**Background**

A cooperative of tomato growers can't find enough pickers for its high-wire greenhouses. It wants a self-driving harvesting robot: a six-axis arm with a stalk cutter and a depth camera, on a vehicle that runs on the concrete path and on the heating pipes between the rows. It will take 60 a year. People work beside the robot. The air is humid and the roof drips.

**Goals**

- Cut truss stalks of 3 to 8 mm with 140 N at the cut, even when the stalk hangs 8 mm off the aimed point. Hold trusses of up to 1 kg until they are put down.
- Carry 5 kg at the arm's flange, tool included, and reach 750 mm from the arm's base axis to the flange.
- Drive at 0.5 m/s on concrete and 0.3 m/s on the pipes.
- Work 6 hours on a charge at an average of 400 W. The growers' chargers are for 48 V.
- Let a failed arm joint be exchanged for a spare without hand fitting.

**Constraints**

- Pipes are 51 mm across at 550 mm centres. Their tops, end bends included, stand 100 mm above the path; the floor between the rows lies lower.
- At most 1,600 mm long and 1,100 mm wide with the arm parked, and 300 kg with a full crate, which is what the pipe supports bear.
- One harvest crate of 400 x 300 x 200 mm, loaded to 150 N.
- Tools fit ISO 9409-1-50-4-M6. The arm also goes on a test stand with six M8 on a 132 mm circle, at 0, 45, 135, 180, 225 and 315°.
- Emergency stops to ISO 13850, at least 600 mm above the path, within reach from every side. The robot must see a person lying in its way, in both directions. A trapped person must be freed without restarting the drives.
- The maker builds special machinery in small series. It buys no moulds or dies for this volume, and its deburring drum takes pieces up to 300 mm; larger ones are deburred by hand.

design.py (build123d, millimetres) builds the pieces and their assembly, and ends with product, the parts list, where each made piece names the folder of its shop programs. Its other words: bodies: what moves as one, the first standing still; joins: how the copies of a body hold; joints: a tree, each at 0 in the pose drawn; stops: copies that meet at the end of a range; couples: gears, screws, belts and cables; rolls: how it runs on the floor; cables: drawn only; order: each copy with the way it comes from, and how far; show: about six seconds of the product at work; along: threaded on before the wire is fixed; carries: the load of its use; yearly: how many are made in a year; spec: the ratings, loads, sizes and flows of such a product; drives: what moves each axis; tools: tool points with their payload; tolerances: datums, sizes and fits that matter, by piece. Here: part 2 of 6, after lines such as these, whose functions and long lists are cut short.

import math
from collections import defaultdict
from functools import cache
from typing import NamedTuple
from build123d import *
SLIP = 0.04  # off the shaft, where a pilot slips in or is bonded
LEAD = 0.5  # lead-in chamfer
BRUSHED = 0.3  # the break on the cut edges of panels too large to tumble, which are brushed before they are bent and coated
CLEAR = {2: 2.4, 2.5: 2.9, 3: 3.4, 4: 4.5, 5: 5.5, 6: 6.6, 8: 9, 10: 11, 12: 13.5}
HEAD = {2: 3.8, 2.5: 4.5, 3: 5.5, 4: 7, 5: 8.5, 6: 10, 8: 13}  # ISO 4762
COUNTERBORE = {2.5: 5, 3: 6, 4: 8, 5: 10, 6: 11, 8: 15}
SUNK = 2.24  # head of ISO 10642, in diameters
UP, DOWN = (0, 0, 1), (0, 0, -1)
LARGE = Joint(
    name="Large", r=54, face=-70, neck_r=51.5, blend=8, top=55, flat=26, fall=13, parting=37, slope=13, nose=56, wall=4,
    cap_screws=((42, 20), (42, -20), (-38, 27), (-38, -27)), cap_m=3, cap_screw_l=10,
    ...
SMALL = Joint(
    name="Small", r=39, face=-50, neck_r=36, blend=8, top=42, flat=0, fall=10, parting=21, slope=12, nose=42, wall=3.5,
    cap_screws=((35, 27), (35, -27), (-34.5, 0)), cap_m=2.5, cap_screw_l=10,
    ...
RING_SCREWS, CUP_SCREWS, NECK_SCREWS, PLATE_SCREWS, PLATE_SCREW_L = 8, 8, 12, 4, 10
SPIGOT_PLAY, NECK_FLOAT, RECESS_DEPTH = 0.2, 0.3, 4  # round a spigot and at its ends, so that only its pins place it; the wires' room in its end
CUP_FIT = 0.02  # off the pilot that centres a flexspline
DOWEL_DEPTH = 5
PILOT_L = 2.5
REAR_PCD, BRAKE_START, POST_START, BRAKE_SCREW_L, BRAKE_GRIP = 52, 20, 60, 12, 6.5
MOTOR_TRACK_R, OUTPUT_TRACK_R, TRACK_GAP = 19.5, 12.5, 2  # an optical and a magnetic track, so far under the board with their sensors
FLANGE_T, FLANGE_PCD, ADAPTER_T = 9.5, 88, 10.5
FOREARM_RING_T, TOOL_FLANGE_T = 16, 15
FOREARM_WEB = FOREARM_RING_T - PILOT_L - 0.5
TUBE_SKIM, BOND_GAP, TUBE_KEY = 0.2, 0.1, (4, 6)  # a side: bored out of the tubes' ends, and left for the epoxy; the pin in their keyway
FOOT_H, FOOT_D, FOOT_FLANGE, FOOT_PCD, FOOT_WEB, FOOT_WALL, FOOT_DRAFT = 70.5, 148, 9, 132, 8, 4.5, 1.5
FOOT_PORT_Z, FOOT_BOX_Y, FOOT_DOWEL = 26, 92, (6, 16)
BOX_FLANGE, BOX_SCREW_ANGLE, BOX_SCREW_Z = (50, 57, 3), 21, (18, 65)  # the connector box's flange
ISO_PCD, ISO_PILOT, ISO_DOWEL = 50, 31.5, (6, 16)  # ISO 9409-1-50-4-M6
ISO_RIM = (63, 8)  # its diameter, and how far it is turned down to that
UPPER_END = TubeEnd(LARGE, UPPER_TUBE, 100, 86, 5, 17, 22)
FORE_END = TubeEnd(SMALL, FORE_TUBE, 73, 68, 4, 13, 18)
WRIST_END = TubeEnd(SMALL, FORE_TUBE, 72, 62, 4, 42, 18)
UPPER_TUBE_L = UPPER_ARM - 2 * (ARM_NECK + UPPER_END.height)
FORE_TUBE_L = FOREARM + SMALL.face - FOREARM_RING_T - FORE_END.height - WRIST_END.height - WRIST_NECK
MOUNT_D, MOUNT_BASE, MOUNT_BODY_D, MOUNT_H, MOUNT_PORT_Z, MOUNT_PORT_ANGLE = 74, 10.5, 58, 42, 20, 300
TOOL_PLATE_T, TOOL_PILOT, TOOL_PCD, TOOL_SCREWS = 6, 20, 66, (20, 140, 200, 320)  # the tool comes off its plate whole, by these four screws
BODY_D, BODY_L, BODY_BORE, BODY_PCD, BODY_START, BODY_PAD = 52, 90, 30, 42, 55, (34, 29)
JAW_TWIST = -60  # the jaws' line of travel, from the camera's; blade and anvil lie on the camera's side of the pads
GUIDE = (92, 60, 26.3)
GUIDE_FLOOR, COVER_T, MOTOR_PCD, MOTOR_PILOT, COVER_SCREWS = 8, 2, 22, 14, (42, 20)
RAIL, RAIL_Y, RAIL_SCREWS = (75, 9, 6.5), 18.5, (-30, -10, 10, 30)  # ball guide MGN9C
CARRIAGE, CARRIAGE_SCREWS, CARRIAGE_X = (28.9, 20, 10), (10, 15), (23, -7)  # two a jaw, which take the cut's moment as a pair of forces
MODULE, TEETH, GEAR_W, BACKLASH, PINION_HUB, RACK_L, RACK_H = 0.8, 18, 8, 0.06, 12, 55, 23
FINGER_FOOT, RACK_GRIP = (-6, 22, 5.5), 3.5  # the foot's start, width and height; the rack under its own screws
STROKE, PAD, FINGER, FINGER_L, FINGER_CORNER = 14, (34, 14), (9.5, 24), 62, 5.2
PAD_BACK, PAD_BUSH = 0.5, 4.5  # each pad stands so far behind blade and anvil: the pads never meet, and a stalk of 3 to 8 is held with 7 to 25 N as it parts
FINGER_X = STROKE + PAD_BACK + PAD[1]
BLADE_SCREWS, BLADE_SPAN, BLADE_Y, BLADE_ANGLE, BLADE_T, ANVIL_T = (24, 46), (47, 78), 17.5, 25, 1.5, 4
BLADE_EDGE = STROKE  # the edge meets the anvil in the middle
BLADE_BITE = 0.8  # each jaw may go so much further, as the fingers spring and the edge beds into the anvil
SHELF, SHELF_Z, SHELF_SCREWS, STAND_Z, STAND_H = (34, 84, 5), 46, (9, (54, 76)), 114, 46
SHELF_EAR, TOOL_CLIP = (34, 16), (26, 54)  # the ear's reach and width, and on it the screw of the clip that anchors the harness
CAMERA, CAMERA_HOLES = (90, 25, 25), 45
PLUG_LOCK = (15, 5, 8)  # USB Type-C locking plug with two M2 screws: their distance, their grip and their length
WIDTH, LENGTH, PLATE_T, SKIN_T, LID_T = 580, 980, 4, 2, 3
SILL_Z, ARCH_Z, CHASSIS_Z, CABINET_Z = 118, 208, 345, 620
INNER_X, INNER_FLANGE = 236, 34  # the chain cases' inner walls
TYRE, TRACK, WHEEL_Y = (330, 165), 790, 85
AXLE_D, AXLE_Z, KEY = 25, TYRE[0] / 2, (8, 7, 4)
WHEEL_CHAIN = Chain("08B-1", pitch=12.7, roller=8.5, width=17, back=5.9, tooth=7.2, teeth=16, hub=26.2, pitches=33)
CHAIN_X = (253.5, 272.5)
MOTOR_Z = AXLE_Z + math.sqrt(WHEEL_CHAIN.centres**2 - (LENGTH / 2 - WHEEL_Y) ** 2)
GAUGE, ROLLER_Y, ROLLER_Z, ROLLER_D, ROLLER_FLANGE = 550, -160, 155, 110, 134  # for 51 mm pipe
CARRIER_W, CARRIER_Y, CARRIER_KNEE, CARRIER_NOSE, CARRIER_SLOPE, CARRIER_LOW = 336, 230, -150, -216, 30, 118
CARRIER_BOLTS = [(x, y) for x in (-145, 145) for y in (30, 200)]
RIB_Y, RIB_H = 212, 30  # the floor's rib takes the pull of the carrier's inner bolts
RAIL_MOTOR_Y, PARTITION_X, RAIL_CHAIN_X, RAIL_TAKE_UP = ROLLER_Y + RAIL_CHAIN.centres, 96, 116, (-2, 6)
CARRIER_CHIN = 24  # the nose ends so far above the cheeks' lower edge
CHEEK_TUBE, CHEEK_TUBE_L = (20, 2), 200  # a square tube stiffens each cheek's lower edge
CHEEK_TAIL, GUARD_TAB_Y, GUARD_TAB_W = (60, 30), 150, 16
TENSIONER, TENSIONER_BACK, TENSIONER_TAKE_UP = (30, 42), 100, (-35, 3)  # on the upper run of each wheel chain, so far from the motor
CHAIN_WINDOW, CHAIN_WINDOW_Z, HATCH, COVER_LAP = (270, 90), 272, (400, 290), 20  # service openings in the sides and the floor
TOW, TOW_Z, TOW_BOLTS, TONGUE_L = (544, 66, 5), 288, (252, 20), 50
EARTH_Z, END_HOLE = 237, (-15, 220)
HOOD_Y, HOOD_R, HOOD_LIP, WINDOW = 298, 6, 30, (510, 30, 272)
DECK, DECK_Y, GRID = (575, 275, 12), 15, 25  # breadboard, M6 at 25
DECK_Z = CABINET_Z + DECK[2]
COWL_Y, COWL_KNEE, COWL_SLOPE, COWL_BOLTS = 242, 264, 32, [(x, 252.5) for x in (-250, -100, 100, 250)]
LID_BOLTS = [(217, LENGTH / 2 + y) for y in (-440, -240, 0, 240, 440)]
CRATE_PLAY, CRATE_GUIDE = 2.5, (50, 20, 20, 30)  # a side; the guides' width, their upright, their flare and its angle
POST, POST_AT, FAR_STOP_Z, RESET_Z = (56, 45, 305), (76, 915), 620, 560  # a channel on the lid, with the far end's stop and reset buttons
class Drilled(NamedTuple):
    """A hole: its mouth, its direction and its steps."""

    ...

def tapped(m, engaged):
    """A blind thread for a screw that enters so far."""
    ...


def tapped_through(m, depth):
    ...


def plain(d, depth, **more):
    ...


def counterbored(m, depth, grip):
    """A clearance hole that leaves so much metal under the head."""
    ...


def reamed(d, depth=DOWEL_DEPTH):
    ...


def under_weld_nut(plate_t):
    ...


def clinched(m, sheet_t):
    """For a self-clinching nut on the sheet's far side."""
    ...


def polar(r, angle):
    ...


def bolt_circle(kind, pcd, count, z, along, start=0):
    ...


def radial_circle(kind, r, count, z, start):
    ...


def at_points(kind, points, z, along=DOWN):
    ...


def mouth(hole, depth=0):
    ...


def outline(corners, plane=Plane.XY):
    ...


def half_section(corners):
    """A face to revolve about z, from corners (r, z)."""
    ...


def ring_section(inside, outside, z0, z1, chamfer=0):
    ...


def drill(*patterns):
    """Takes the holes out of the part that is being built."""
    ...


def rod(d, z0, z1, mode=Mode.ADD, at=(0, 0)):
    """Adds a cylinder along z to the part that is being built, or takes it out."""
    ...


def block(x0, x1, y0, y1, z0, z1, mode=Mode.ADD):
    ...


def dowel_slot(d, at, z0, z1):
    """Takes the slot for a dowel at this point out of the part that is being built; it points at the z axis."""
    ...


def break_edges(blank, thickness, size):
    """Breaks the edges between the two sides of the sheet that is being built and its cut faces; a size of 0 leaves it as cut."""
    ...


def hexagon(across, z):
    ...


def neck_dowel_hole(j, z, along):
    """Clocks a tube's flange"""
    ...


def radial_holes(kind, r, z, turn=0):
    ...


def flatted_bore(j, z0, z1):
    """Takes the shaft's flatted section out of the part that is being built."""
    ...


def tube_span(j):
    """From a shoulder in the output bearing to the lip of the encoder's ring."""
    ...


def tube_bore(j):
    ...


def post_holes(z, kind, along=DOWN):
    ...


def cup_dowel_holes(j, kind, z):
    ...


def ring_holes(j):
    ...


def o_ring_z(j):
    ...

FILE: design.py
@cache
def make_outer_race(j):
    inside, lip, r = j.race_d / 2 + 0.1, j.ring_pcd / 2 - j.ring_m, (j.bearing_d - SLIP) / 2
    with BuildPart() as race:
        revolve(half_section([(inside, j.face + 1), (lip, j.face + 1), (lip, j.seat_z - j.ring_t), (r, j.seat_z - j.ring_t), (r, j.seat_z, LEAD), (inside, j.seat_z)]), Axis.Z)
        revolve(ring_section(j.bearing_d - 2.4, j.bearing_d, o_ring_z(j) - 1, o_ring_z(j) + 1), Axis.Z, mode=Mode.SUBTRACT)
        drill(ring_holes(j))
    return race.part


@cache
def make_o_ring(j):
    with BuildPart() as ring:
        Torus((j.bearing_d - 0.9) / 2, 0.75)
    return ring.part


def inner_race_holes(j):
    return (bolt_circle(tapped(j.output_m, 1.5 * j.output_m), j.output_pcd, RING_SCREWS, j.face, UP)
            + bolt_circle(tapped(j.cup_m, j.cup_screw_l - j.cup_boss), j.cup_pcd, CUP_SCREWS, j.seat_z, DOWN))


OUTPUT_DOWEL_TURN = 22.5  # midway between two of the output's screws


def output_dowel_hole(j):
    """Clocks what the output carries, so that a joint goes back to its zero."""
    return bolt_circle(reamed(j.dowel[0]), 2 * j.output_dowel_r, 1, j.face, UP, OUTPUT_DOWEL_TURN)


def output_dowel_slot(j):
    """Takes that dowel's slot out of the piece that is being built, which its pilot centres."""
    dowel_slot(j.dowel[0], polar(j.output_dowel_r, OUTPUT_DOWEL_TURN), -DOWEL_DEPTH, 0)


def race_dowel_holes(j):
    return cup_dowel_holes(j, reamed(j.dowel[0], j.dowel[1] - j.cup_boss + 1), j.seat_z)


@cache
def make_inner_race(j):
    recess, pilot, bore, (ledge, _) = j.face + PILOT_L + 0.5, (j.cup_pilot - CUP_FIT) / 2, (j.tube_d + SLIP) / 2, tube_span(j)
    top = j.seat_z + j.cup_boss - 0.5
    with BuildPart() as race:
        revolve(half_section([(j.pilot_d / 2, j.face), (j.race_d / 2, j.face), (j.race_d / 2, j.seat_z), (pilot, j.seat_z), (pilot, top, 0.3), (bore, top, 0.3),
                              (bore, ledge), (tube_bore(j) / 2, ledge), (tube_bore(j) / 2, recess), (j.pilot_d / 2, recess)]), Axis.Z)
        drill(inner_race_holes(j), race_dowel_holes(j), output_dowel_hole(j))
    return race.part


def brake_screw_holes(j):
    return bolt_circle(counterbored(3, j.brake[1], BRAKE_GRIP), REAR_PCD, 3, j.brake_z, DOWN, BRAKE_START)


@cache
def make_brake(j):
    with BuildPart() as brake:
        revolve(ring_section(j.ball[0] + 2, j.brake[0], j.bulkhead_z, j.brake_z, 0.3), Axis.Z)
        rod(43, j.bulkhead_z + 1.3, j.bulkhead_z + 4.7, Mode.SUBTRACT)
        drill(brake_screw_holes(j), post_holes(j.brake_z, tapped(3, 5)))
    return brake.part


@cache
def make_brake_disc(j):
    with BuildPart() as disc:
        rod(42, j.bulkhead_z + 1.5, j.bulkhead_z + 4.5)
        rod(j.ball[0] + 1.5, j.bulkhead_z + 1.5, j.brake_z - 1)
        flatted_bore(j, j.bulkhead_z, j.brake_z)
    return disc.part


def jack_holes(j):
    """Two screws in them lift the motor's code ring off its shaft."""
    return bolt_circle(tapped_through(2.5, 2), 2 * MOTOR_TRACK_R - 10, 2, j.brake_z + 2.5, DOWN)


@cache
def make_motor_track(j):
    """A reflective code ring, with no magnet to disturb the output's sensor; it sits on the shaft's shoulder."""
    z = j.brake_z + 0.5
    with BuildPart() as ring:
        revolve(ring_section(j.shaft_bore + 2, 2 * MOTOR_TRACK_R + 4, z, j.track_z), Axis.Z)
        rod(2 * MOTOR_TRACK_R - 4, z + 2, j.track_z, Mode.SUBTRACT)
        drill(jack_holes(j))
    return ring.part


@cache
def make_output_track(j):
    """A two-pole magnet ring, for the absolute angle."""
    with BuildPart() as ring:
        revolve(ring_section(tube_bore(j), 2 * OUTPUT_TRACK_R + 4, j.track_z - 2, j.track_z), Axis.Z)
        rod(j.tube_d + SLIP, j.track_z - 2, tube_span(j)[1], Mode.SUBTRACT)
    return ring.part


# ================================================================ what a joint's output carries; z = 0 on the output face, the link below
def output_holes(j, thickness):
    return bolt_circle(counterbored(j.output_m, thickness, j.output_screw_l - 1.5 * j.output_m), j.output_pcd, RING_SCREWS, -thickness, UP)


def pilot_corners(j, bore):
    pilot = (j.pilot_d - SLIP) / 2
    return [(pilot, 0), (pilot, PILOT_L, LEAD), (bore / 2, PILOT_L, LEAD)]


def output_flange_section():
    pilot, bore = (LARGE.pilot_d - SLIP) / 2, LARGE.tube_d + 1
    return [(bore / 2, -FLANGE_T - PILOT_L, LEAD), (pilot, -FLANGE_T - PILOT_L, LEAD), (pilot, -FLANGE_T), (LARGE.r, -FLANGE_T, 0.3), (LARGE.r, 0, 0.3), *pilot_corners(LARGE, bore)]


def output_flange_holes():
    return output_holes(LARGE, FLANGE_T) + bolt_circle(tapped_through(4, FLANGE_T), FLANGE_PCD, NECK_SCREWS, -FLANGE_T, UP, 15)


def flange_dowel_hole():
    """Clocks a large output flange on the foot or the elbow's adapter"""
    return bolt_circle(reamed(LARGE.dowel[0]), FLANGE_PCD, 1, -FLANGE_T, UP)


def flange_dowel_slot(z):
    """Takes that dowel's slot out of the face at this height."""
    dowel_slot(LARGE.dowel[0], (FLANGE_PCD / 2, 0), z - DOWEL_DEPTH, z)


@cache
def make_output_flange():
    with BuildPart() as flange:
        revolve(half_section(output_flange_section()), Axis.Z)
        drill(output_flange_holes(), flange_dowel_hole())
        output_dowel_slot(LARGE)
    return flange.part


def spigot_end(j, z, bore):
    """The corners of a spigot's end at this height, from its bore outward."""
    return [(bore / 2, z + RECESS_DEPTH, LEAD), (j.spigot_recess / 2, z + RECESS_DEPTH), (j.spigot_recess / 2, z, LEAD), ((j.spigot_d - SPIGOT_PLAY) / 2, z, LEAD)]


def spigot_section(j):
    bore = j.tube_d + 1
    return [*spigot_end(j, -j.spigot_l, bore), ((j.spigot_d - SPIGOT_PLAY) / 2, 0, 0.3), *pilot_corners(j, bore)]


def pin_floor(j):
    """The radius at which a radial pin stands in its spigot, half its length deep."""
    return (j.spigot_d - j.radial_pin[2]) / 2


def pin_seats(j, z, turn):
    """z: of the neck's face; turn: of the neck on this spigot."""
    r = (j.spigot_d - SPIGOT_PLAY) / 2
    return radial_holes(dict(reamed(j.radial_pin[0], r - pin_floor(j)), point=0), r, z - j.spigot_l / 2, turn)


def pin_threads(j, z, turn):
    return radial_holes(tapped(j.neck_m, j.radial_l - j.radial_pin[2]), pin_floor(j), z - j.spigot_l / 2, turn)


NECK_TURN = {"shoulder": 0, "elbow": 90, "wrist": 180}


@cache
def make_spigot(j, turn):
    """Goes into the next housing's neck"""
    with BuildPart() as spigot:
        revolve(half_section(spigot_section(j)), Axis.Z)
        drill(output_holes(j, j.spigot_l), pin_seats(j, 0, turn))
        drill(pin_threads(j, 0, turn))
        output_dowel_slot(j)
    return spigot.part


def make_shoulder_spigot():
    return make_spigot(LARGE, NECK_TURN["shoulder"])


def make_wrist_spigot():
    return make_spigot(SMALL, NECK_TURN["wrist"])


ADAPTER_FLANGE, ADAPTER_SEAT, ADAPTER_BORE = ADAPTER_T - NECK_FLOAT, PILOT_L + 2, 18  # its seat takes the output flange's pilot and cable bush


def elbow_adapter_section():
    r, seat = (SMALL.spigot_d - SPIGOT_PLAY) / 2, LARGE.pilot_d / 2
    return [*spigot_end(SMALL, -ADAPTER_T - SMALL.spigot_l, ADAPTER_BORE), (r, -ADAPTER_FLANGE), (LARGE.r, -ADAPTER_FLANGE, 1), (LARGE.r, 0, 0.3),
            (seat, 0, LEAD), (seat, -ADAPTER_SEAT), (ADAPTER_BORE / 2, -ADAPTER_SEAT, 1)]


def elbow_adapter_holes():
    return bolt_circle(counterbored(4, ADAPTER_FLANGE, 5), FLANGE_PCD, NECK_SCREWS, -ADAPTER_FLANGE, UP, 15)


@cache
def make_elbow_adapter():
    with BuildPart() as adapter:
        revolve(half_section(elbow_adapter_section()), Axis.Z)
        drill(elbow_adapter_holes(), pin_seats(SMALL, -ADAPTER_T, NECK_TURN["elbow"]))
        drill(pin_threads(SMALL, -ADAPTER_T, NECK_TURN["elbow"]))
        flange_dowel_slot(0)
    return adapter.part


def socket_ring_section(thickness, socket_d, socket_depth):
    bore = SMALL.tube_d + 1
    return [(bore / 2, socket_depth - thickness, LEAD), (socket_d / 2, socket_depth - thickness), (socket_d / 2, -thickness, LEAD),
            (SMALL.r, -thickness, 1), (SMALL.r, 0, 0.3), *pilot_corners(SMALL, bore)]


def forearm_ring_section():
    return socket_ring_section(FOREARM_RING_T, SMALL.spigot_d, FOREARM_RING_T - FOREARM_WEB)


def forearm_ring_holes():
    return output_holes(SMALL, FOREARM_WEB) + bolt_circle(tapped(3, 6), SMALL.neck_pcd, NECK_SCREWS, -FOREARM_RING_T, UP, 15)


@cache
def make_forearm_ring():
    """Its socket centres the forearm's flange, whose dowel lies in a slot."""
    with BuildPart() as ring:
        revolve(half_section(forearm_ring_section()), Axis.Z)
        drill(forearm_ring_holes())
        output_dowel_slot(SMALL)
        dowel_slot(SMALL.dowel[0], (SMALL.neck_pcd / 2, 0), -FOREARM_RING_T, DOWEL_DEPTH - FOREARM_RING_T)
    return ring.part


def tool_flange_section():
    """The standard's rim at the tool's end; the full width behind it covers the joint's ring screws."""
    corners, rim, step_z = socket_ring_section(TOOL_FLANGE_T, ISO_PILOT, 6), ISO_RIM[0] / 2, ISO_RIM[1] - TOOL_FLANGE_T
    return [*corners[:3], (rim, -TOOL_FLANGE_T, 1), (rim, step_z), (SMALL.r, step_z, 1), *corners[4:]]


def tool_flange_holes():
    """ISO 9409-1-50-4-M6, between the screws that hold the flange."""
    return (output_holes(SMALL, TOOL_FLANGE_T) + bolt_circle(tapped_through(6, TOOL_FLANGE_T), ISO_PCD, 4, -TOOL_FLANGE_T, UP, 22.5)
            + bolt_circle(reamed(ISO_DOWEL[0], 8), ISO_PCD, 1, -TOOL_FLANGE_T, UP, 67.5))


@cache
def make_tool_flange():
    with BuildPart() as flange:
        revolve(half_section(tool_flange_section()), Axis.Z)
        drill(tool_flange_holes())
        output_dowel_slot(SMALL)
    return flange.part


# ================================================================ link tubes and foot
def tube_radii(e):
    """A link tube's bore as drawn, its bored seat, and the floor of its keyway."""
    bore = e.tube[0] / 2 - e.tube[1]
    return bore, bore + TUBE_SKIM, bore + e.tube[1] / 2


def tube_end_section(e):
    pilot, plug = (e.joint.spigot_d - SLIP) / 2, tube_radii(e)[1] - BOND_GAP
    bore, end = tube_radii(e)[0] - 4, e.height + e.plug
    return [(bore, -PILOT_L, LEAD), (pilot, -PILOT_L, LEAD), (pilot, 0), (e.d / 2, 0, 0.3), (e.d / 2, e.base), (e.d / 2 - 1.5, e.base + 1.5), (e.top_d / 2, e.height),
            (plug, e.height), (plug, end, LEAD), (bore, end, LEAD)]


def tube_end_holes(e):
    return bolt_circle(counterbored(e.joint.neck_m, e.height, e.base), e.joint.neck_pcd, NECK_SCREWS, e.height, DOWN, 15)


def tube_key_hole(e):
    """Its pin lies in the tube's keyway, and so lines the link's two flanges up"""
    return radial_circle(plain(TUBE_KEY[0], 4.5, ream=True), tube_radii(e)[1] - BOND_GAP, 1, e.height + e.plug / 2, 0)


def tube_end_dowels(e):
    return tube_key_hole(e) + neck_dowel_hole(e.joint, 0, UP)


@cache
def make_tube_end(e):
    with BuildPart() as end:
        revolve(half_section(tube_end_section(e)), Axis.Z)
        drill(tube_end_holes(e), tube_end_dowels(e))
    return end.part


def make_upper_arm_flange():
    return make_tube_end(UPPER_END)


def make_forearm_flange():
    return make_tube_end(FORE_END)


def make_wrist_adapter():
    return make_tube_end(WRIST_END)


def link_tube_section(e, length):
    (bore, seat, _), r, depth = tube_radii(e), e.tube[0] / 2, e.plug + 1
    return [(seat, 0, LEAD), (r, 0), (r, length), (seat, length, LEAD), (seat, length - depth), (bore, length - depth - 1), (bore, depth + 1), (seat, depth)]


@cache
def make_link_tube(e, length):
    """Both ends are bored to size, and one keyway runs from end to end"""
    half = (TUBE_KEY[0] + SLIP) / 2
    with BuildPart() as tube:
        revolve(half_section(link_tube_section(e, length)), Axis.Z)
        block(0, tube_radii(e)[2], -half, half, 0, length, Mode.SUBTRACT)
    return tube.part


def make_upper_arm_tube():
    return make_link_tube(UPPER_END, UPPER_TUBE_L)


def make_forearm_tube():
    return make_link_tube(FORE_END, FORE_TUBE_L)


def foot_r(z):
    return LARGE.r + (FOOT_H - z) * math.tan(math.radians(FOOT_DRAFT))


@cache
def make_foot_casting(stock=0):
    """stock: on the two end faces and the bore."""
    web, rim = FOOT_H - FOOT_WEB - 1, FOOT_D / 2
    with BuildPart() as foot:
        with BuildSketch(Plane.XZ) as wall:
            Polygon((foot_r(-stock) - FOOT_WALL, -stock), (rim + stock / 30, -stock), (rim - 0.3, FOOT_FLANGE), (foot_r(FOOT_FLANGE), FOOT_FLANGE),
                    (foot_r(FOOT_H + stock), FOOT_H + stock), (LARGE.pilot_d / 2 - 1.5 * stock, FOOT_H + stock), (LARGE.pilot_d / 2 - stock, web), (foot_r(web) - FOOT_WALL, web), align=None)
            fillet([v for v in wall.vertices() if abs(v.Y - FOOT_FLANGE) < 0.01], 3)
        revolve(axis=Axis.Z)
        for angle in (45 + 90 * k + side for k in range(4) for side in (-13, 13)):
            turn = Rot(0, 0, angle)
            loft([turn * outline([(LARGE.r - 2, -3.5), (rim - 4, -3.5), (rim - 4, 3.5), (LARGE.r - 2, 3.5)], Plane.XY.offset(FOOT_FLANGE - 1)),
                  turn * outline([(LARGE.r - 2, -2), (LARGE.r, -2), (LARGE.r, 2), (LARGE.r - 2, 2)], Plane.XY.offset(FOOT_H - 18))], ruled=True)
    return foot.part


def foot_top_holes():
    return bolt_circle(plain(CLEAR[4], FOOT_WEB + 1, bore=COUNTERBORE[4], bore_depth=1), FLANGE_PCD, NECK_SCREWS, FOOT_H - FOOT_WEB - 1, UP, 15)


FOOT_BOLTS = [polar(FOOT_PCD / 2, angle) for angle in (-45, 0, 45, 135, 180, 225)]


def foot_bolt_holes():
    """Six 9 mm holes on a circle of 132."""
    return at_points(plain(CLEAR[8], FOOT_FLANGE, bore=COUNTERBORE[8], bore_depth=1.5), FOOT_BOLTS, FOOT_FLANGE)


FOOT_HOLE_AT, FOOT_SLOT_AT = (0, FOOT_PCD / 2), (0, -FOOT_PCD / 2)  # the arm plate's two dowels: one places the foot, the other clocks it, under the connector box


def foot_dowel_hole():
    return at_points(plain(FOOT_DOWEL[0], FOOT_FLANGE, ream=True), [FOOT_HOLE_AT], 0, UP)


def box_screws(kind, z, lift=0):
    return [hole for side in (-1, 1) for hole in radial_circle(kind, foot_r(z) + lift, 1, z, side * BOX_SCREW_ANGLE - 90)]


def foot_side_holes():
    port = Drilled((0, -foot_r(FOOT_PORT_Z) - 0.3, FOOT_PORT_Z), (0, 1, 0), **plain(16, FOOT_WALL + 1.5))
    return [port] + box_screws(tapped_through(3, FOOT_WALL + 0.5), BOX_SCREW_Z[0]) + box_screws(tapped(3, 5.5), BOX_SCREW_Z[1])


@cache
def make_foot():
    casting = make_foot_casting()
    with BuildPart() as foot:
        add(casting)
        drill(foot_top_holes(), foot_bolt_holes(), foot_dowel_hole(), foot_side_holes())
        flange_dowel_slot(FOOT_H)
        dowel_slot(FOOT_DOWEL[0], FOOT_SLOT_AT, 0, FOOT_FLANGE)
    return foot.part


def connector_box_holes():
    return [hole for z in BOX_SCREW_Z for hole in box_screws(counterbored(3, BOX_FLANGE[2], BOX_FLANGE[2] - 0.4), z, BOX_FLANGE[2])]


SOCKET_WALL, FOOT_PLUG_END, BOX_COLLAR = 3.5, 25, (31, 27, 5)


@cache
def make_connector_box():
    width, height, thickness = BOX_FLANGE
    with BuildPart() as box:
        with BuildSketch(Plane.XZ.offset(45)):
            with Locations((0, FOOT_H - 1 - height / 2)):
                RectangleRounded(width, height, 4)
        extrude(amount=LARGE.r)
        revolve(half_section([(0, 0), (foot_r(0) + thickness, 0), (foot_r(FOOT_H) + thickness, FOOT_H), (0, FOOT_H)]), Axis.Z, mode=Mode.INTERSECT)
        with BuildSketch(Plane.XZ.offset(45)):
            with Locations((0, 46)):
                RectangleRounded(32, 44, 5)
        extrude(amount=FOOT_BOX_Y - 6 - 45)
        with BuildSketch(Plane.XZ.offset(45)):
            with Locations((0, FOOT_PORT_Z)):
                Circle(BOX_COLLAR[0] / 2)
        extrude(amount=FOOT_BOX_Y - 45)
        with BuildSketch(Plane.XZ.offset(FOOT_BOX_Y)):  # a collar guards the plug
            with Locations((0, FOOT_PORT_Z)):
                Circle(BOX_COLLAR[0] / 2)
                Circle(BOX_COLLAR[1] / 2, mode=Mode.SUBTRACT)
        extrude(amount=BOX_COLLAR[2])
        revolve(half_section([(0, 0), (foot_r(0), 0), (foot_r(FOOT_H), FOOT_H), (0, FOOT_H)]), Axis.Z, mode=Mode.SUBTRACT)
        revolve(ring_section(0, 2 * foot_r(0) + 7, 0, FOOT_FLANGE + 3), Axis.Z, mode=Mode.SUBTRACT)
        with BuildSketch(Plane.XZ.offset(FOOT_BOX_Y - 6)):
            with Locations((0, 60)):
                Circle(6)
                Circle(4.5, mode=Mode.SUBTRACT)
        extrude(amount=-1, mode=Mode.SUBTRACT)
        add(Solid.extrude(hexagon(20.4, -SOCKET_WALL), (0, 0, -FOOT_BOX_Y / 2)).moved(mouth(foot_socket_hole())), mode=Mode.SUBTRACT)  # holds the lock nut
        drill(connector_box_holes(), [foot_socket_hole()])
    return box.part


def foot_socket_hole():
    return Drilled((0, -FOOT_BOX_Y, FOOT_PORT_Z), (0, 1, 0), **plain(16.3, SOCKET_WALL))


@cache
def make_foot_socket():
    """M12, L-coded (IEC 61076-2-111), on a mounting thread M16."""
    with BuildPart() as socket:
        rod(16, -8, 0)
        extrude(hexagon(19, 0), 3.5, dir=UP)
        rod(12, 3.5, 13)
    return socket.part


@cache
def make_foot_plug():
    with BuildPart() as plug:
        revolve(half_section([(6, 5.5), (10.6, 5.5, 0.5), (10.6, 20), (7.6, FOOT_PLUG_END), (0, FOOT_PLUG_END), (0, 13), (6, 13)]), Axis.Z)
    return plug.part


# ================================================================ picking tool
def tool_plate_section():
    pilot, bore = (ISO_PILOT - SLIP) / 2, TOOL_PILOT / 2
    return [(bore, -4, LEAD), (pilot, -4, LEAD), (pilot, 0), (MOUNT_D / 2, 0, LEAD), (MOUNT_D / 2, TOOL_PLATE_T, 0.3), (bore, TOOL_PLATE_T, LEAD)]


def tool_screw_holes(kind, z):
    return at_points(kind, [polar(TOOL_PCD / 2, angle) for angle in TOOL_SCREWS], z)


def tool_plate_bolt_holes():
    """ISO 9409-1-50-4-M6"""
    return bolt_circle(plain(CLEAR[6], TOOL_PLATE_T), ISO_PCD, 4, TOOL_PLATE_T, DOWN)


def tool_dowel_hole(kind, z, along):
    return bolt_circle(kind, ISO_PCD, 1, z, along, 135)


def tool_plate_holes():
    return (tool_plate_bolt_holes() + tool_screw_holes(tapped_through(4, TOOL_PLATE_T), TOOL_PLATE_T)
            + tool_dowel_hole(plain(ISO_DOWEL[0], TOOL_PLATE_T, ream=True), TOOL_PLATE_T, DOWN))


@cache
def make_tool_plate():
    """Stays on the arm's flange when the tool comes off."""
    with BuildPart() as plate:
        revolve(half_section(tool_plate_section()), Axis.Z)
        drill(tool_plate_holes())
    return plate.part


def mount_section():
    pilot, z = (TOOL_PILOT - SLIP) / 2, TOOL_PLATE_T
    return [(6, z - 4, LEAD), (pilot, z - 4, LEAD), (pilot, z), (MOUNT_D / 2, z, 0.3), (MOUNT_D / 2, MOUNT_BASE, LEAD), (MOUNT_BODY_D / 2, MOUNT_BASE),
            (MOUNT_BODY_D / 2, MOUNT_H, 1), (BODY_BORE / 2, MOUNT_H, LEAD), (BODY_BORE / 2, MOUNT_BASE), (6, MOUNT_BASE)]


def mount_flutes():
    """They pass over the heads of the plate's screws."""
    depth = MOUNT_H - TOOL_PLATE_T
    return bolt_circle(plain(COUNTERBORE[6], depth, bore=COUNTERBORE[6], bore_depth=depth + 0.1), ISO_PCD, 4, MOUNT_H, DOWN)


def mount_screw_holes():
    return tool_screw_holes(plain(CLEAR[4], MOUNT_BASE - TOOL_PLATE_T), MOUNT_BASE)


def mount_port():
    return radial_circle(tapped_through(8, (MOUNT_BODY_D - BODY_BORE) / 2 + 1), MOUNT_BODY_D / 2, 1, MOUNT_PORT_Z, MOUNT_PORT_ANGLE)


def mount_holes():
    return bolt_circle(tapped(4, 8), BODY_PCD, 4, MOUNT_H, DOWN, BODY_START) + tool_dowel_hole(reamed(ISO_DOWEL[0], 4), TOOL_PLATE_T, UP) + mount_port()


@cache
def make_tool_mount():
    with BuildPart() as mount:
        revolve(half_section(mount_section()), Axis.Z)
        drill(mount_flutes(), mount_screw_holes(), mount_holes())
    return mount.part


TOOL_PLUG_END = 24


@cache
def make_tool_socket():
    with BuildPart() as socket:
        rod(8, -8, 9)
        extrude(hexagon(10, 0), 3, dir=UP)
    return socket.part


@cache
def make_tool_plug():
    with BuildPart() as plug:
        revolve(half_section([(4, 3.5), (5.5, 3.5), (5.5, 10), (4.8, 10), (4.8, 18), (3.5, TOOL_PLUG_END), (0, TOOL_PLUG_END), (0, 9), (4, 9)]), Axis.Z)
    return plug.part


def body_screw_holes():
    return bolt_circle(counterbored(4, BODY_L, 8), BODY_PCD, 4, MOUNT_H + BODY_L, DOWN, BODY_START)


def body_inserts():
    return bolt_circle(dict(d=5, depth=10), BODY_PCD, 2, MOUNT_H + BODY_L, DOWN, JAW_TWIST)


def shelf_points():
    x, heights = SHELF_SCREWS
    return [(side * x, z) for side in (-1, 1) for z in heights]


def shelf_inserts():
    return [Drilled((x, BODY_PAD[1], z), (0, -1, 0), 4, 6) for x, z in shelf_points()]


@cache
def make_tool_body():
    """Shields the gearmotor, and carries the jaws' guide and the camera."""
    with BuildPart() as body:
        with BuildSketch(Plane.XY.offset(MOUNT_H)):
            Circle(BODY_D / 2 + 1)
            with Locations((0, BODY_PAD[1] / 2)):
                RectangleRounded(*BODY_PAD, 2)
            Circle(BODY_BORE / 2, mode=Mode.SUBTRACT)
        extrude(amount=BODY_L)
        drill(body_screw_holes(), body_inserts(), shelf_inserts())
    return body.part


def shelf_holes():
    return at_points(plain(CLEAR[3], SHELF[2]), [(x, -z) for x, z in shelf_points()], SHELF[2])


def tool_clip_thread():
    return at_points(tapped_through(6, SHELF[2]), [(TOOL_CLIP[0], -TOOL_CLIP[1])], SHELF[2])


def stand_hole():
    return at_points(plain(CLEAR[5], SHELF[2] + 1, sink=SUNK * 5 + 0.2), [(0, -STAND_Z)], 0, UP)


@cache
def make_camera_shelf():
    """Flat, with -y along the tool."""
    half, ear, end = SHELF[0] / 2, SHELF_Z + SHELF_EAR[1], SHELF_Z + SHELF[1]
    with BuildPart() as shelf:
        with BuildSketch() as sketch:
            Polygon((-half, -end), (half, -end), (half, -ear), (SHELF_EAR[0], -ear), (SHELF_EAR[0], -SHELF_Z), (-half, -SHELF_Z), align=None)
            fillet(sketch.vertices(), 5)
        extrude(amount=SHELF[2])
        drill(shelf_holes(), stand_hole(), tool_clip_thread())
    return shelf.part


def stand_thread():
    return at_points(tapped(5, 8), [(0, 0)], 0, UP)


@cache
def make_camera_stand():
    """A small ball head with its clamp knob, drawn locked as one piece"""
    with BuildPart() as stand:
        revolve(half_section([(0, 0), (14, 0, 1), (14, 24, 3), (5, 24), (5, 31), (13, 33), (13, STAND_H - 13), (0, STAND_H - 13)]), Axis.Z)
        with BuildSketch(Plane.XY.offset(STAND_H - 13)):
            RectangleRounded(46, 30, 6)
        extrude(amount=13)
        with BuildSketch(Plane.XZ.offset(-12)):
            with Locations((0, 13)):
                Circle(10)
        extrude(amount=-14)
        rod(6.35, STAND_H, STAND_H + 5)
        drill(stand_thread())
    return stand.part


def plug_lock_holes(kind, out=0):
    return [Drilled((-CAMERA[0] / 2 - out, side * PLUG_LOCK[0] / 2, CAMERA[2] / 2), (1, 0, 0), **kind) for side in (-1, 1)]


def camera_lock_threads():
    return plug_lock_holes(tapped(2, PLUG_LOCK[2] - PLUG_LOCK[1]))


@cache
def make_camera():
    """Looks along -y; a 1/4-20 socket below, two M3 holes behind and a USB-C socket with its two locking threads at one end."""
    length, depth, height = CAMERA
    with BuildPart() as camera:
        with BuildSketch(Plane.XZ):
            with Locations((0, height / 2)):
                RectangleRounded(length, height, 10)
        extrude(amount=depth / 2, both=True)
        fillet(camera.faces().sort_by(Axis.Y)[-1].edges(), 3)
        with BuildSketch(Plane.XZ.offset(depth / 2)):
            with Locations([(x, height / 2) for x in (-32, -17, 3, 33)]):
                Circle(4)
        extrude(amount=-1, mode=Mode.SUBTRACT)
        with BuildSketch(Plane.XZ.offset(-depth / 2)):
            with Locations([(side * CAMERA_HOLES / 2, height / 2) for side in (-1, 1)]):
                Circle(1.5)
        extrude(amount=3, mode=Mode.SUBTRACT)
        rod(6.35, 0, 7, Mode.SUBTRACT)
        block(-length / 2, 7 - length / 2, -4.2, 4.2, height / 2 - 1.3, height / 2 + 1.3, Mode.SUBTRACT)
        drill(camera_lock_threads())
    return camera.part


@cache
def make_camera_plug():
    end, z = -CAMERA[0] / 2, CAMERA[2] / 2
    with BuildPart() as plug:
        block(end, end + 6.5, -4.2, 4.2, z - 1.3, z + 1.3)
        with BuildSketch(Plane.YZ.offset(end)):
            with Locations((0, z)):
                RectangleRounded(10, 9, 3)
        extrude(amount=-20)
        with BuildSketch(Plane.YZ.offset(end)):
            with Locations((0, z)):
                RectangleRounded(PLUG_LOCK[0] + 6, 9, 3)
        extrude(amount=-PLUG_LOCK[1])
        drill(plug_lock_holes(plain(CLEAR[2], PLUG_LOCK[1]), PLUG_LOCK[1]))
    return plug.part


PITCH_R = MODULE * TEETH / 2
RACK_Z, RACK_END = GUIDE_FLOOR + CARRIAGE[2], FINGER_X + FINGER[0]
JAW_TURN, JAW_TORQUE = math.degrees(STROKE / PITCH_R), (2.6, 3.2)  # N m, rated and peak: 180 and 220 N on each jaw

RACK_TOP, FOOT_INNER = RACK_Z + GEAR_W, RAIL_Y - FINGER_FOOT[1] / 2


def guide_screw_holes():
    """Between the two ball guides."""
    return bolt_circle(counterbored(4, GUIDE_FLOOR, 3.5), BODY_PCD, 2, GUIDE_FLOOR, DOWN)


def jaw_motor_holes():
    return bolt_circle(counterbored(3, GUIDE_FLOOR, 4.5), MOTOR_PCD, 2, GUIDE_FLOOR, DOWN, 90)


def cover_holes(kind, z):
    return at_points(kind, [(sx * COVER_SCREWS[0], sy * COVER_SCREWS[1]) for sx in (-1, 1) for sy in (-1, 1)], z)


def guide_floor_holes():
    return guide_screw_holes() + jaw_motor_holes() + at_points(plain(8.5, GUIDE_FLOOR), [(0, 0)], GUIDE_FLOOR)


def rail_screw_holes():
    return at_points(counterbored(3, GUIDE_FLOOR, 4), [(x, side * RAIL_Y) for side in (-1, 1) for x in RAIL_SCREWS], 0, UP)


@cache
def make_jaw_guide():
    """A bed for the two ball guides, with the pinion between them; its end walls stop the open jaws"""
    with BuildPart() as guide:
        with BuildSketch():
            RectangleRounded(*GUIDE[:2], 4)
        extrude(amount=GUIDE[2])
        block(-RACK_END, RACK_END, -GUIDE[1], GUIDE[1], GUIDE_FLOOR, GUIDE[2], Mode.SUBTRACT)
        rod(MOTOR_PILOT, 0, 2.5, Mode.SUBTRACT)
        drill(guide_floor_holes(), rail_screw_holes(), cover_holes(tapped(3, 6), GUIDE[2]))
    return guide.part


def rail_threads():
    return at_points(tapped_through(3, RAIL[2]), [(x, RAIL_Y) for x in RAIL_SCREWS], 0, UP)


@cache
def make_jaw_rail():
    length, width, height = RAIL
    with BuildPart() as rail:
        block(-length / 2, length / 2, RAIL_Y - width / 2, RAIL_Y + width / 2, 0, height)
        for side in (-1, 1):
            block(-length, length, RAIL_Y + side * (width / 2 - 0.8), RAIL_Y + side * width, 3.5, 5.5, Mode.SUBTRACT)
        drill(rail_threads())
    return rail.part


def carriage_points(middle):
    return [(middle + sx * CARRIAGE_SCREWS[0] / 2, RAIL_Y + sy * CARRIAGE_SCREWS[1] / 2) for sx in (-1, 1) for sy in (-1, 1)]


JAW_POINTS = [p for middle in CARRIAGE_X for p in carriage_points(middle)]
FOOT_POINTS = [(x, y) for x, y in JAW_POINTS if x > FINGER_FOOT[0] and (x < FINGER_X - HEAD[3] or y > RAIL_Y)]  # the others lie behind the foot or under the finger


def carriage_threads():
    return at_points(tapped(3, 2.5), carriage_points(0), CARRIAGE[2])


@cache
def make_jaw_carriage():
    """Its rows of balls are drawn as two ribs"""
    (length, width, height), inside = CARRIAGE, RAIL[1] / 2 + 0.02
    start, end = -length / 2, length / 2
    with BuildPart() as carriage:
        block(start, end, RAIL_Y - width / 2, RAIL_Y + width / 2, 2, height)
        block(start, end, RAIL_Y - inside, RAIL_Y + inside, 0, RAIL[2] + 0.02, Mode.SUBTRACT)
        for side in (-1, 1):
            block(start, end, RAIL_Y + side * (inside - 0.8), RAIL_Y + side * inside, 3.52, 5.48)
        drill(carriage_threads())
    return carriage.part


@cache
def make_jaw_cover():
    """Shields the teeth and keeps the pinion on its shaft."""
    start, end = FINGER_FOOT[0] - STROKE - BLADE_BITE, RACK_END + 0.3
    with BuildPart() as cover:
        with BuildSketch():
            RectangleRounded(*GUIDE[:2], 4)
            with Locations([(side * (start + end) / 2, side * (FOOT_INNER - 0.5 + GUIDE[1] / 2)) for side in (-1, 1)]):
                Rectangle(end - start, GUIDE[1], mode=Mode.SUBTRACT)
        extrude(amount=COVER_T)
        drill(cover_holes(plain(CLEAR[3], COVER_T), COVER_T))
    return cover.part


def jaw_motor_threads():
    return bolt_circle(tapped(3, 5.5), MOTOR_PCD, 2, 0, DOWN, 90)


@cache
def make_jaw_motor():
    with BuildPart() as motor:
        revolve(half_section([(0, -78), (14, -78, 1), (14, 0), (6.98, 0), (6.98, 2), (3.05, 2), (3.05, -8), (0, -8)]), Axis.Z)
        drill(jaw_motor_threads())
    return motor.part


@cache
def make_jaw_motor_shaft():
    with BuildPart() as shaft:
        rod(6 - SLIP, -8, RACK_Z + 2)
        block(0, 3.8, -0.98, 0.98, GUIDE_FLOOR + 1, RACK_Z + 1)
    return shaft.part


def tooth_half_angle(r):
    """Half a tooth at this radius, in degrees: an involute of 20 degrees."""
    pressure = math.radians(20)
    base = PITCH_R * math.cos(pressure)
    roll = math.acos(min(base / r, 1))
    return math.degrees((math.pi * MODULE / 2 - BACKLASH) / (2 * PITCH_R) + math.tan(pressure) - pressure - math.tan(roll) + roll)


PINION_Z = (CARRIAGE[2], CARRIAGE[2] + GEAR_W - 0.1)


@cache
def make_pinion():
    """Its hub stands on the guide's floor, between the carriages."""
    radii = [PITCH_R + MODULE * step for step in (-1.25, -0.55, 0, 0.5, 1)]
    flank = [(r, tooth_half_angle(r)) for r in radii]
    tooth = [(r, -a) for r, a in flank] + flank[::-1]
    with BuildPart() as pinion:
        extrude(outline([polar(r, a + 360 * k / TEETH) for k in range(TEETH) for r, a in tooth], Plane.XY.offset(PINION_Z[0])), PINION_Z[1] - PINION_Z[0], dir=UP)
        rod(PINION_HUB, 0, PINION_Z[0])
        rod(6, 0, PINION_Z[1], Mode.SUBTRACT)
        block(0, 4, -1, 1, 0, PINION_Z[1], Mode.SUBTRACT)
    return pinion.part


def rack_gaps():
    return [math.pi * MODULE * (k + 0.5) for k in range(-3, 8)]


def rack_screw_holes():
    return at_points(counterbored(3, GEAR_W, RACK_GRIP), [p for p in JAW_POINTS if p not in FOOT_POINTS], GEAR_W)


def rack_holes():
    return rack_screw_holes() + at_points(plain(CLEAR[3], GEAR_W), FOOT_POINTS, GEAR_W)


@cache
def make_rack():
    tip, root, lean = PITCH_R - MODULE, PITCH_R + 1.25 * MODULE, math.tan(math.radians(20))
    half = math.pi * MODULE / 4 + BACKLASH / 2
    with BuildPart() as rack:
        block(RACK_END - RACK_L, RACK_END, tip, tip + RACK_H, 0, GEAR_W)
        for x in rack_gaps():
            wide, narrow = half + MODULE * lean, half - 1.25 * MODULE * lean
            extrude(outline([(x - wide, tip), (x + wide, tip), (x + narrow, root), (x - narrow, root)]), GEAR_W, dir=UP, mode=Mode.SUBTRACT)
        drill(rack_holes())
    return rack.part


FINGER_MID = FINGER_X + FINGER[0] / 2


def finger_holes():
    return at_points(plain(CLEAR[3], FINGER_FOOT[2]), FOOT_POINTS, FINGER_FOOT[2])


def pad_hole():
    return [Drilled((FINGER_X + FINGER[0], 0, FINGER_L), (-1, 0, 0), **counterbored(4, FINGER[0], 6))]


def blade_threads(side):
    return [Drilled((FINGER_MID, side * BLADE_Y, z), (0, -side, 0), **tapped(4, 8 - BLADE_T)) for z in BLADE_SCREWS]


@cache
def finger_outline():
    """Seen along the jaw's travel, in (y, z)."""
    half, low, high, clear = FINGER[1] / 2, BLADE_SCREWS[0] - 5, BLADE_SCREWS[1] + 5, COVER_T + FINGER_CORNER + 0.8
    outer, foot = FOOT_INNER + FINGER_FOOT[1], FINGER_FOOT[2]
    hollows = [(FOOT_INNER, clear), (BLADE_Y, foot), (half, high + 8), (-half, high + 8)]
    with BuildSketch() as sketch:
        with BuildLine():
            Polyline((-half, FINGER_L), hollows[3], (-BLADE_Y, high), (-BLADE_Y, low), (-2, clear), hollows[0], (FOOT_INNER, 0), (outer, 0), (outer, foot), hollows[1],
                     (BLADE_Y, high), hollows[2], (half, FINGER_L))
            ThreePointArc((half, FINGER_L), (0, FINGER_L + half), (-half, FINGER_L))
        make_face()
        fillet([sketch.vertices().sort_by_distance((*p, 0))[0] for p in hollows], FINGER_CORNER)
    return sketch.sketch.face()


@cache
def make_finger():
    """Stands on its rack, and is screwed through that to the two carriages. One of its two seats takes the blade, or the anvil."""
    start, width, height = FINGER_FOOT
    with BuildPart() as finger:
        extrude(Plane.YZ.offset(FINGER_X) * finger_outline(), FINGER[0], dir=(1, 0, 0))
        block(start, FINGER_X, FOOT_INNER, FOOT_INNER + width, 0, height)
        drill(finger_holes(), pad_hole(), blade_threads(1), blade_threads(-1))
    return finger.part


def pad_thread():
    return [Drilled((0, 0, 0), UP, 4, PAD_BUSH + 0.1, tap=4, thread=PAD_BUSH)]


@cache
def make_pad():
    with BuildPart() as pad:
        revolve(ring_section(0, PAD[0], 0, PAD[1], 1.5), Axis.Z)
        drill(pad_thread())
    return pad.part


def blade_holes(thickness):
    return at_points(plain(CLEAR[4], thickness), [(FINGER_MID, z) for z in BLADE_SCREWS], thickness)


@cache
def make_cutter_blank(thickness, stock=0):
    """The plate of blade and anvil; stock: on its working edge."""
    edge, (low, high) = BLADE_EDGE - stock, BLADE_SPAN
    with BuildPart() as blank:
        with BuildSketch() as sketch:
            Polygon((FINGER_X, BLADE_SCREWS[0] - 5), (RACK_END, BLADE_SCREWS[0] - 5), (RACK_END, high - 12), (BLADE_EDGE + 6, high), (edge, high), (edge, low), (FINGER_X, low), align=None)
            fillet([v for v in sketch.vertices() if v.X > BLADE_EDGE + 1], 2)
        extrude(amount=thickness)
        drill(blade_holes(thickness))
    return blank.part


def make_anvil():
    """Soft metal, on which the edge comes down along its whole length."""
    return make_cutter_blank(ANVIL_T)


@cache
def make_blade():
    blank, run = make_cutter_blank(BLADE_T), BLADE_T / math.tan(math.radians(BLADE_ANGLE))
    with BuildPart() as blade:
        add(blank)
        extrude(outline([(BLADE_EDGE, 0), (BLADE_EDGE + run, BLADE_T), (BLADE_EDGE, BLADE_T)], Plane.XZ), BLADE_SPAN[1] + 1, dir=(0, 1, 0), mode=Mode.SUBTRACT)
    return blade.part


# ================================================================ chassis
class Fold(NamedTuple):
    """A bent sheet: one face's line in a plane, with the metal on its left, and how far it runs along the plane's normal."""

    plane: Plane
    line: list
    t: float
    radius: float
    length: float


def folded(fold):
    points = [Vector(p) for p in fold.line]
    lefts = [Vector(a.Y - b.Y, b.X - a.X).normalized() for a, b in zip(points, points[1:])]
    shifts = [(a + b) * (fold.t / (1 + a.dot(b))) for a, b in zip([lefts[0], *lefts], [*lefts, lefts[-1]])]
    face = Face(Wire.make_polygon([*points, *[p + s for p, s in zip(points, shifts)][::-1]]))
    for point, shift, a, b in zip(points[1:], shifts[1:], lefts, lefts[1:]):
        inner, outer = (point + shift, point) if a.cross(b).Z > 0 else (point, point + shift)
        for corner, radius in ((inner, fold.radius), (outer, fold.radius + fold.t)):
            face = face.fillet_2d(radius, [face.vertices().sort_by_distance(corner)[0]])
    return fold.plane * face


def sheet(fold):
    """Adds the bent sheet to the part that is being built."""
    extrude(folded(fold), fold.length, dir=fold.plane.z_dir)


SIDE_X, LID_Z, INNER_L = WIDTH / 2, CHASSIS_Z - LID_T, LENGTH - 2 * PLATE_T
WHEEL_YS = (WHEEL_Y, LENGTH - WHEEL_Y)
ALONG = Plane.XZ.offset(PLATE_T - LENGTH)
SIDE_FOLD = Fold(ALONG, [(INNER_X + PLATE_T, SILL_Z), (SIDE_X, SILL_Z), (SIDE_X, LID_Z)], PLATE_T, PLATE_T, INNER_L)
INNER_FOLD = Fold(ALONG, [(INNER_X + PLATE_T, SILL_Z), (INNER_X + PLATE_T, LID_Z), (INNER_X - INNER_FLANGE, LID_Z)], PLATE_T, PLATE_T, INNER_L)
CARRIER_BROW = ARCH_Z - (CARRIER_KNEE - CARRIER_NOSE) * math.tan(math.radians(CARRIER_SLOPE))
NOSE_LOW, NOSE_INSIDE = CARRIER_LOW + CARRIER_CHIN, CARRIER_NOSE + PLATE_T
CARRIER_FOLD = Fold(Plane.YZ.offset(-CARRIER_W / 2), [(CARRIER_Y, ARCH_Z), (CARRIER_KNEE, ARCH_Z), (CARRIER_NOSE, CARRIER_BROW), (CARRIER_NOSE, NOSE_LOW)], PLATE_T, PLATE_T, CARRIER_W)
HOOD_FOLD = Fold(Plane.YZ.offset(SKIN_T - SIDE_X), [(HOOD_Y, CABINET_Z - HOOD_LIP), (HOOD_Y, CABINET_Z), (0, CABINET_Z), (0, CHASSIS_Z)], SKIN_T, HOOD_R, WIDTH - 2 * SKIN_T)
COWL_TOP = DECK_Z + SKIN_T + (HOOD_Y - COWL_KNEE) * math.tan(math.radians(COWL_SLOPE))
COWL_FOLD = Fold(Plane.YZ.offset(-DECK[0] / 2), [(HOOD_Y, CABINET_Z + 4), (HOOD_Y, COWL_TOP), (COWL_KNEE, DECK_Z + SKIN_T), (COWL_Y, DECK_Z + SKIN_T)], SKIN_T, SKIN_T, DECK[0])
GUARD_W, CHEEK_TUBE_X = CARRIER_W / 2 - PARTITION_X, CARRIER_W / 2 - PLATE_T - CHEEK_TUBE[0]
GUARD_NOTCH = (CHEEK_TUBE_X - 1, NOSE_INSIDE + CARRIER_CHIN + 8)  # its corner, which lets the tube out
KEEL = [(CARRIER_Y, ARCH_Z - PLATE_T - CHEEK_TAIL[1]), (CARRIER_Y - CHEEK_TAIL[0], CARRIER_LOW), (NOSE_INSIDE + CARRIER_CHIN, CARRIER_LOW), (NOSE_INSIDE, NOSE_LOW)]
GUARD_HEEL = Vector(KEEL[0]) + 2 * (Vector(KEEL[0]) - Vector(KEEL[1])).normalized()
GUARD_FOLD = Fold(Plane.YZ.offset(PARTITION_X), [(GUARD_HEEL.X, ARCH_Z - PLATE_T - 1), (GUARD_HEEL.X, GUARD_HEEL.Y), *KEEL[1:3], (NOSE_INSIDE + 1, NOSE_LOW - 1)], SKIN_T, SKIN_T, GUARD_W)
GUARD_TAB_AT = [Pos(0, GUARD_TAB_Y, CARRIER_LOW), Pos(0, NOSE_INSIDE + CARRIER_CHIN / 2, CARRIER_LOW + CARRIER_CHIN / 2) * Rot(-45, 0, 0)]
FLARE = polar(CRATE_GUIDE[2], 90 + CRATE_GUIDE[3])
GUIDE_FOLD = Fold(Plane.YZ.offset(-CRATE_GUIDE[0] / 2), [(0, 0), (0, CRATE_GUIDE[1]), (FLARE[0], CRATE_GUIDE[1] + FLARE[1])], SKIN_T, SKIN_T, CRATE_GUIDE[0])
POST_FOLD = Fold(Plane.XY, [(POST[0] / 2, -POST[1]), (POST[0] / 2, 0), (-POST[0] / 2, 0), (-POST[0] / 2, -POST[1])], SKIN_T, SKIN_T, POST[2])


class FlangeUnit(NamedTuple):
    """A bearing in a two-bolt flange."""

    centres: float
    hole: float
    ear: float
    flange: float
    boss: tuple
    width: float


WHEEL_UNIT = FlangeUnit(99, 16, 31, 13, (68, 25), 36)  # UCFL205
ROLLER_UNIT = FlangeUnit(75, CLEAR[8], 20, 8, (56, 17), 29)  # UFL005
COLLAR_D = 37


def across(kind, points, x, way=-1):
    return [Drilled((x, y, z), (way, 0, 0), **kind) for y, z in points]


def unit_points(unit, y, z):
    return [(y + side * unit.centres / 2, z) for side in (-1, 1)]


def square_points(pcd, y, z):
    return [(y + dy, z + dz) for dy, dz in (polar(pcd / 2, 45 + 90 * k) for k in range(4))]


def axle_holes(x):
    return across(plain(34, PLATE_T), [(y, AXLE_Z) for y in WHEEL_YS], x)


WHEEL_MOTOR_POINTS = square_points(100, LENGTH / 2, MOTOR_Z)
RAIL_MOTOR_POINTS = square_points(70, RAIL_MOTOR_Y, ROLLER_Z)


def cover_points(opening, y, z):
    """Six screws round a service opening with this middle."""
    return [(y + i * (opening[0] + COVER_LAP) / 2, z + k * (opening[1] + COVER_LAP) / 2) for i in (-1, 0, 1) for k in (-1, 1)]


def chain_cover_holes(kind, x):
    return across(kind, cover_points(CHAIN_WINDOW, LENGTH / 2, CHAIN_WINDOW_Z), x)


def side_plate_threads():
    return chain_cover_holes(tapped_through(4, PLATE_T), SIDE_X)


@cache
def make_side_plate(edge=BRUSHED):
    with BuildPart() as plate:
        sheet(SIDE_FOLD)
        with BuildSketch(Plane.YZ.offset(SIDE_X)):
            with Locations((LENGTH / 2, CHAIN_WINDOW_Z)):
                RectangleRounded(*CHAIN_WINDOW, 10)
        extrude(amount=-PLATE_T, mode=Mode.SUBTRACT)
        break_edges(plate, PLATE_T, edge)
        # two drains in the sill, through which a key reaches the sprockets' set screws
        drill(axle_holes(SIDE_X), side_plate_threads(), at_points(plain(10, PLATE_T), [(sum(CHAIN_X) / 2, y) for y in WHEEL_YS], SILL_Z + PLATE_T))
    return plate.part


@cache
def make_chain_cover(edge=BRUSHED):
    """Over the window through which chains, tensioners and the gearmotor's screws are reached"""
    with BuildPart() as cover:
        with BuildSketch(Plane.YZ.offset(SIDE_X)):
            with Locations((LENGTH / 2, CHAIN_WINDOW_Z)):
                RectangleRounded(*[size + 2 * COVER_LAP for size in CHAIN_WINDOW], 8)
        extrude(amount=SKIN_T)
        break_edges(cover, SKIN_T, edge)
        drill(chain_cover_holes(plain(CLEAR[4], SKIN_T), SIDE_X + SKIN_T))
    return cover.part


def lid_nut_holes():
    return at_points(clinched(6, PLATE_T), LID_BOLTS, LID_Z)


def wheel_motor_holes():
    return across(plain(CLEAR[6], PLATE_T), WHEEL_MOTOR_POINTS, INNER_X + PLATE_T)


def tensioner_points():
    """Where the sliders just touch new chains."""
    slope = math.degrees(math.asin((MOTOR_Z - AXLE_Z) / WHEEL_CHAIN.centres))
    (back, down), (aside, up) = polar(TENSIONER_BACK, slope), polar(WHEEL_CHAIN.r + WHEEL_CHAIN.back + TENSIONER[0] / 2 + 0.05, 90 - slope)
    return [(LENGTH / 2 + side * (back + aside), MOTOR_Z - down + up) for side in (-1, 1)]


@cache
def make_inner_plate(edge=BRUSHED):
    """The inner wall of a chain case"""
    low, high = TENSIONER_TAKE_UP
    with BuildPart() as plate:
        sheet(INNER_FOLD)
        break_edges(plate, PLATE_T, edge)
        with BuildSketch(Plane.YZ.offset(INNER_X)):
            with Locations([(y, z + (low + high) / 2) for y, z in tensioner_points()]):
                SlotCenterToCenter(high - low, CLEAR[8], rotation=90)
        extrude(amount=PLATE_T, mode=Mode.SUBTRACT)
        drill(axle_holes(INNER_X + PLATE_T), wheel_motor_holes(), across(plain(WHEEL_MOTOR.pilot + 0.5, PLATE_T), [(LENGTH / 2, MOTOR_Z)], INNER_X + PLATE_T), lid_nut_holes())
    return plate.part


def tensioner_thread():
    return at_points(tapped(8, 12), [(0, 0)], 0, UP)


@cache
def make_tensioner():
    with BuildPart() as slider:
        revolve(ring_section(0, TENSIONER[0], 0, TENSIONER[1], 1), Axis.Z)
        drill(tensioner_thread())
    return slider.part


def tow_holes(kind, y):
    return [Drilled((sx * TOW_BOLTS[0], y, TOW_Z + sz * TOW_BOLTS[1]), (0, 1, 0), **kind) for sx in (-1, 1) for sz in (-1, 1)]


def earth_hole():
    return [Drilled((0, 0, EARTH_Z), (0, 1, 0), **under_weld_nut(PLATE_T))]


@cache
def make_end_plate(edge=BRUSHED):
    with BuildPart() as plate:
        with BuildSketch(Plane.XZ) as sketch:
            half = [(INNER_X - 22, ARCH_Z), (INNER_X, ARCH_Z - 45), (INNER_X, SILL_Z), (SIDE_X, SILL_Z), (SIDE_X, LID_Z)]
            Polygon(*half, *[(-x, z) for x, z in half[::-1]], align=None)
            fillet([v for v in sketch.vertices() if abs(v.Y - ARCH_Z) < 0.1], 30)
            fillet(sketch.vertices().group_by(Axis.Y)[0], 8)
        extrude(amount=-PLATE_T)
        break_edges(plate, PLATE_T, edge)
        drill(tow_holes(under_weld_nut(PLATE_T), 0), earth_hole(), [Drilled((END_HOLE[0], 0, END_HOLE[1]), (0, 1, 0), **plain(5, PLATE_T))])
    return plate.part


RAIL_CABLE_AT = (0, 140)


def both_ends(points):
    return [*points, *[(-x, LENGTH - y) for x, y in points]]


def floor_holes():
    return at_points(under_weld_nut(LID_T), both_ends(CARRIER_BOLTS), ARCH_Z, UP)


def belly_holes(kind, z):
    return at_points(kind, cover_points(HATCH, 0, LENGTH / 2), z, UP)


@cache
def make_floor(edge=BRUSHED):
    with BuildPart() as floor:
        block(-INNER_X, INNER_X, PLATE_T, LENGTH - PLATE_T, ARCH_Z, ARCH_Z + LID_T)
        with BuildSketch(Plane.XY.offset(ARCH_Z)):
            with Locations((0, LENGTH / 2)):
                RectangleRounded(*HATCH, 10)
        extrude(amount=LID_T, mode=Mode.SUBTRACT)
        break_edges(floor, LID_T, edge)
        drill(floor_holes(), at_points(plain(24, LID_T), both_ends([RAIL_CABLE_AT]), ARCH_Z + LID_T), belly_holes(clinched(5, LID_T), ARCH_Z))
    return floor.part


@cache
def make_floor_rib():
    with BuildPart() as rib:
        block(-INNER_X, INNER_X, RIB_Y, RIB_Y + PLATE_T, ARCH_Z + LID_T, ARCH_Z + LID_T + RIB_H)
    return rib.part


@cache
def make_belly_plate(edge=BRUSHED):
    """Under the hatch through which the wheel motors come out"""
    with BuildPart() as plate:
        with BuildSketch(Plane.XY.offset(ARCH_Z)):
            with Locations((0, LENGTH / 2)):
                RectangleRounded(*[size + 2 * COVER_LAP for size in HATCH], 8)
        extrude(amount=-SKIN_T)
        break_edges(plate, SKIN_T, edge)
        drill(belly_holes(plain(CLEAR[5], SKIN_T), ARCH_Z - SKIN_T))
    return plate.part


@cache
def make_tow_bar(edge=BRUSHED):
    with BuildPart() as bar:
        with BuildSketch(Plane.XZ):
            with Locations((0, TOW_Z)):
                RectangleRounded(*TOW[:2], 4)
        extrude(amount=TOW[2])
        break_edges(bar, TOW[2], edge)
        drill(tow_holes(plain(CLEAR[8], TOW[2]), -TOW[2]))
    return bar.part


@cache
def make_tow_tongue(edge=BRUSHED):
    """Stitch-welded to the bar, which so stays straight."""
    root, y = TOW_BOLTS[0] - 20, -TOW[2]
    with BuildPart() as tongue:
        with BuildSketch(Plane.XY.offset(TOW_Z + TOW[1] / 2 - 2 * TOW[2])) as sketch:
            Polygon((-root, y), (-root, y - 6), (0, y - TONGUE_L), (root, y - 6), (root, y), align=None)
            fillet(sketch.vertices().sort_by(Axis.Y)[0], 40)
            with Locations((0, y - TONGUE_L / 2)):
                Circle(10, mode=Mode.SUBTRACT)
        extrude(amount=TOW[2])
        break_edges(tongue, TOW[2], edge)
    return tongue.part


# ================================================================ running gear; z runs along the axle, outward
def unit_holes(unit):
    return at_points(plain(unit.hole, unit.flange), [(0, y) for y, _ in unit_points(unit, 0, 0)], unit.flange)


@cache
def make_unit_flange(unit):
    (d, height), reach = unit.boss, unit.centres / 2
    lean = math.degrees(math.asin((d - unit.ear) / 2 / reach))
    (bx, by), (ex, ey) = polar(d / 2, lean), polar(unit.ear / 2, lean)
    with BuildPart() as flange:
        with BuildSketch():
            Polygon((bx, -by), (bx, by), (ex, reach + ey), (-ex, reach + ey), (-bx, by), (-bx, -by), (-ex, -reach - ey), (ex, -reach - ey), align=None)
            with Locations((0, reach), (0, -reach)):
                Circle(unit.ear / 2)
        extrude(amount=unit.flange)
        revolve(half_section([(0, 0), (d / 2, 0), (d / 2, height, 3), (0, height)]), Axis.Z)
        rod(COLLAR_D + 0.1, 0, height, Mode.SUBTRACT)
        rod(COLLAR_D + 6.1, 4.95, height - 3.95, Mode.SUBTRACT)
        drill(unit_holes(unit))
    return flange.part


def collar_hole(unit):
    return radial_circle(tapped_through(6, (COLLAR_D - AXLE_D) / 2 + 0.3), COLLAR_D / 2, 1, unit.width - 5, 0)


@cache
def make_unit_collar(unit):
    with BuildPart() as collar:
        rod(COLLAR_D, 2, unit.width)
        rod(COLLAR_D + 6, 5, unit.boss[1] - 4)
        rod(AXLE_D, 0, unit.width, Mode.SUBTRACT)
        drill(collar_hole(unit))
    return collar.part
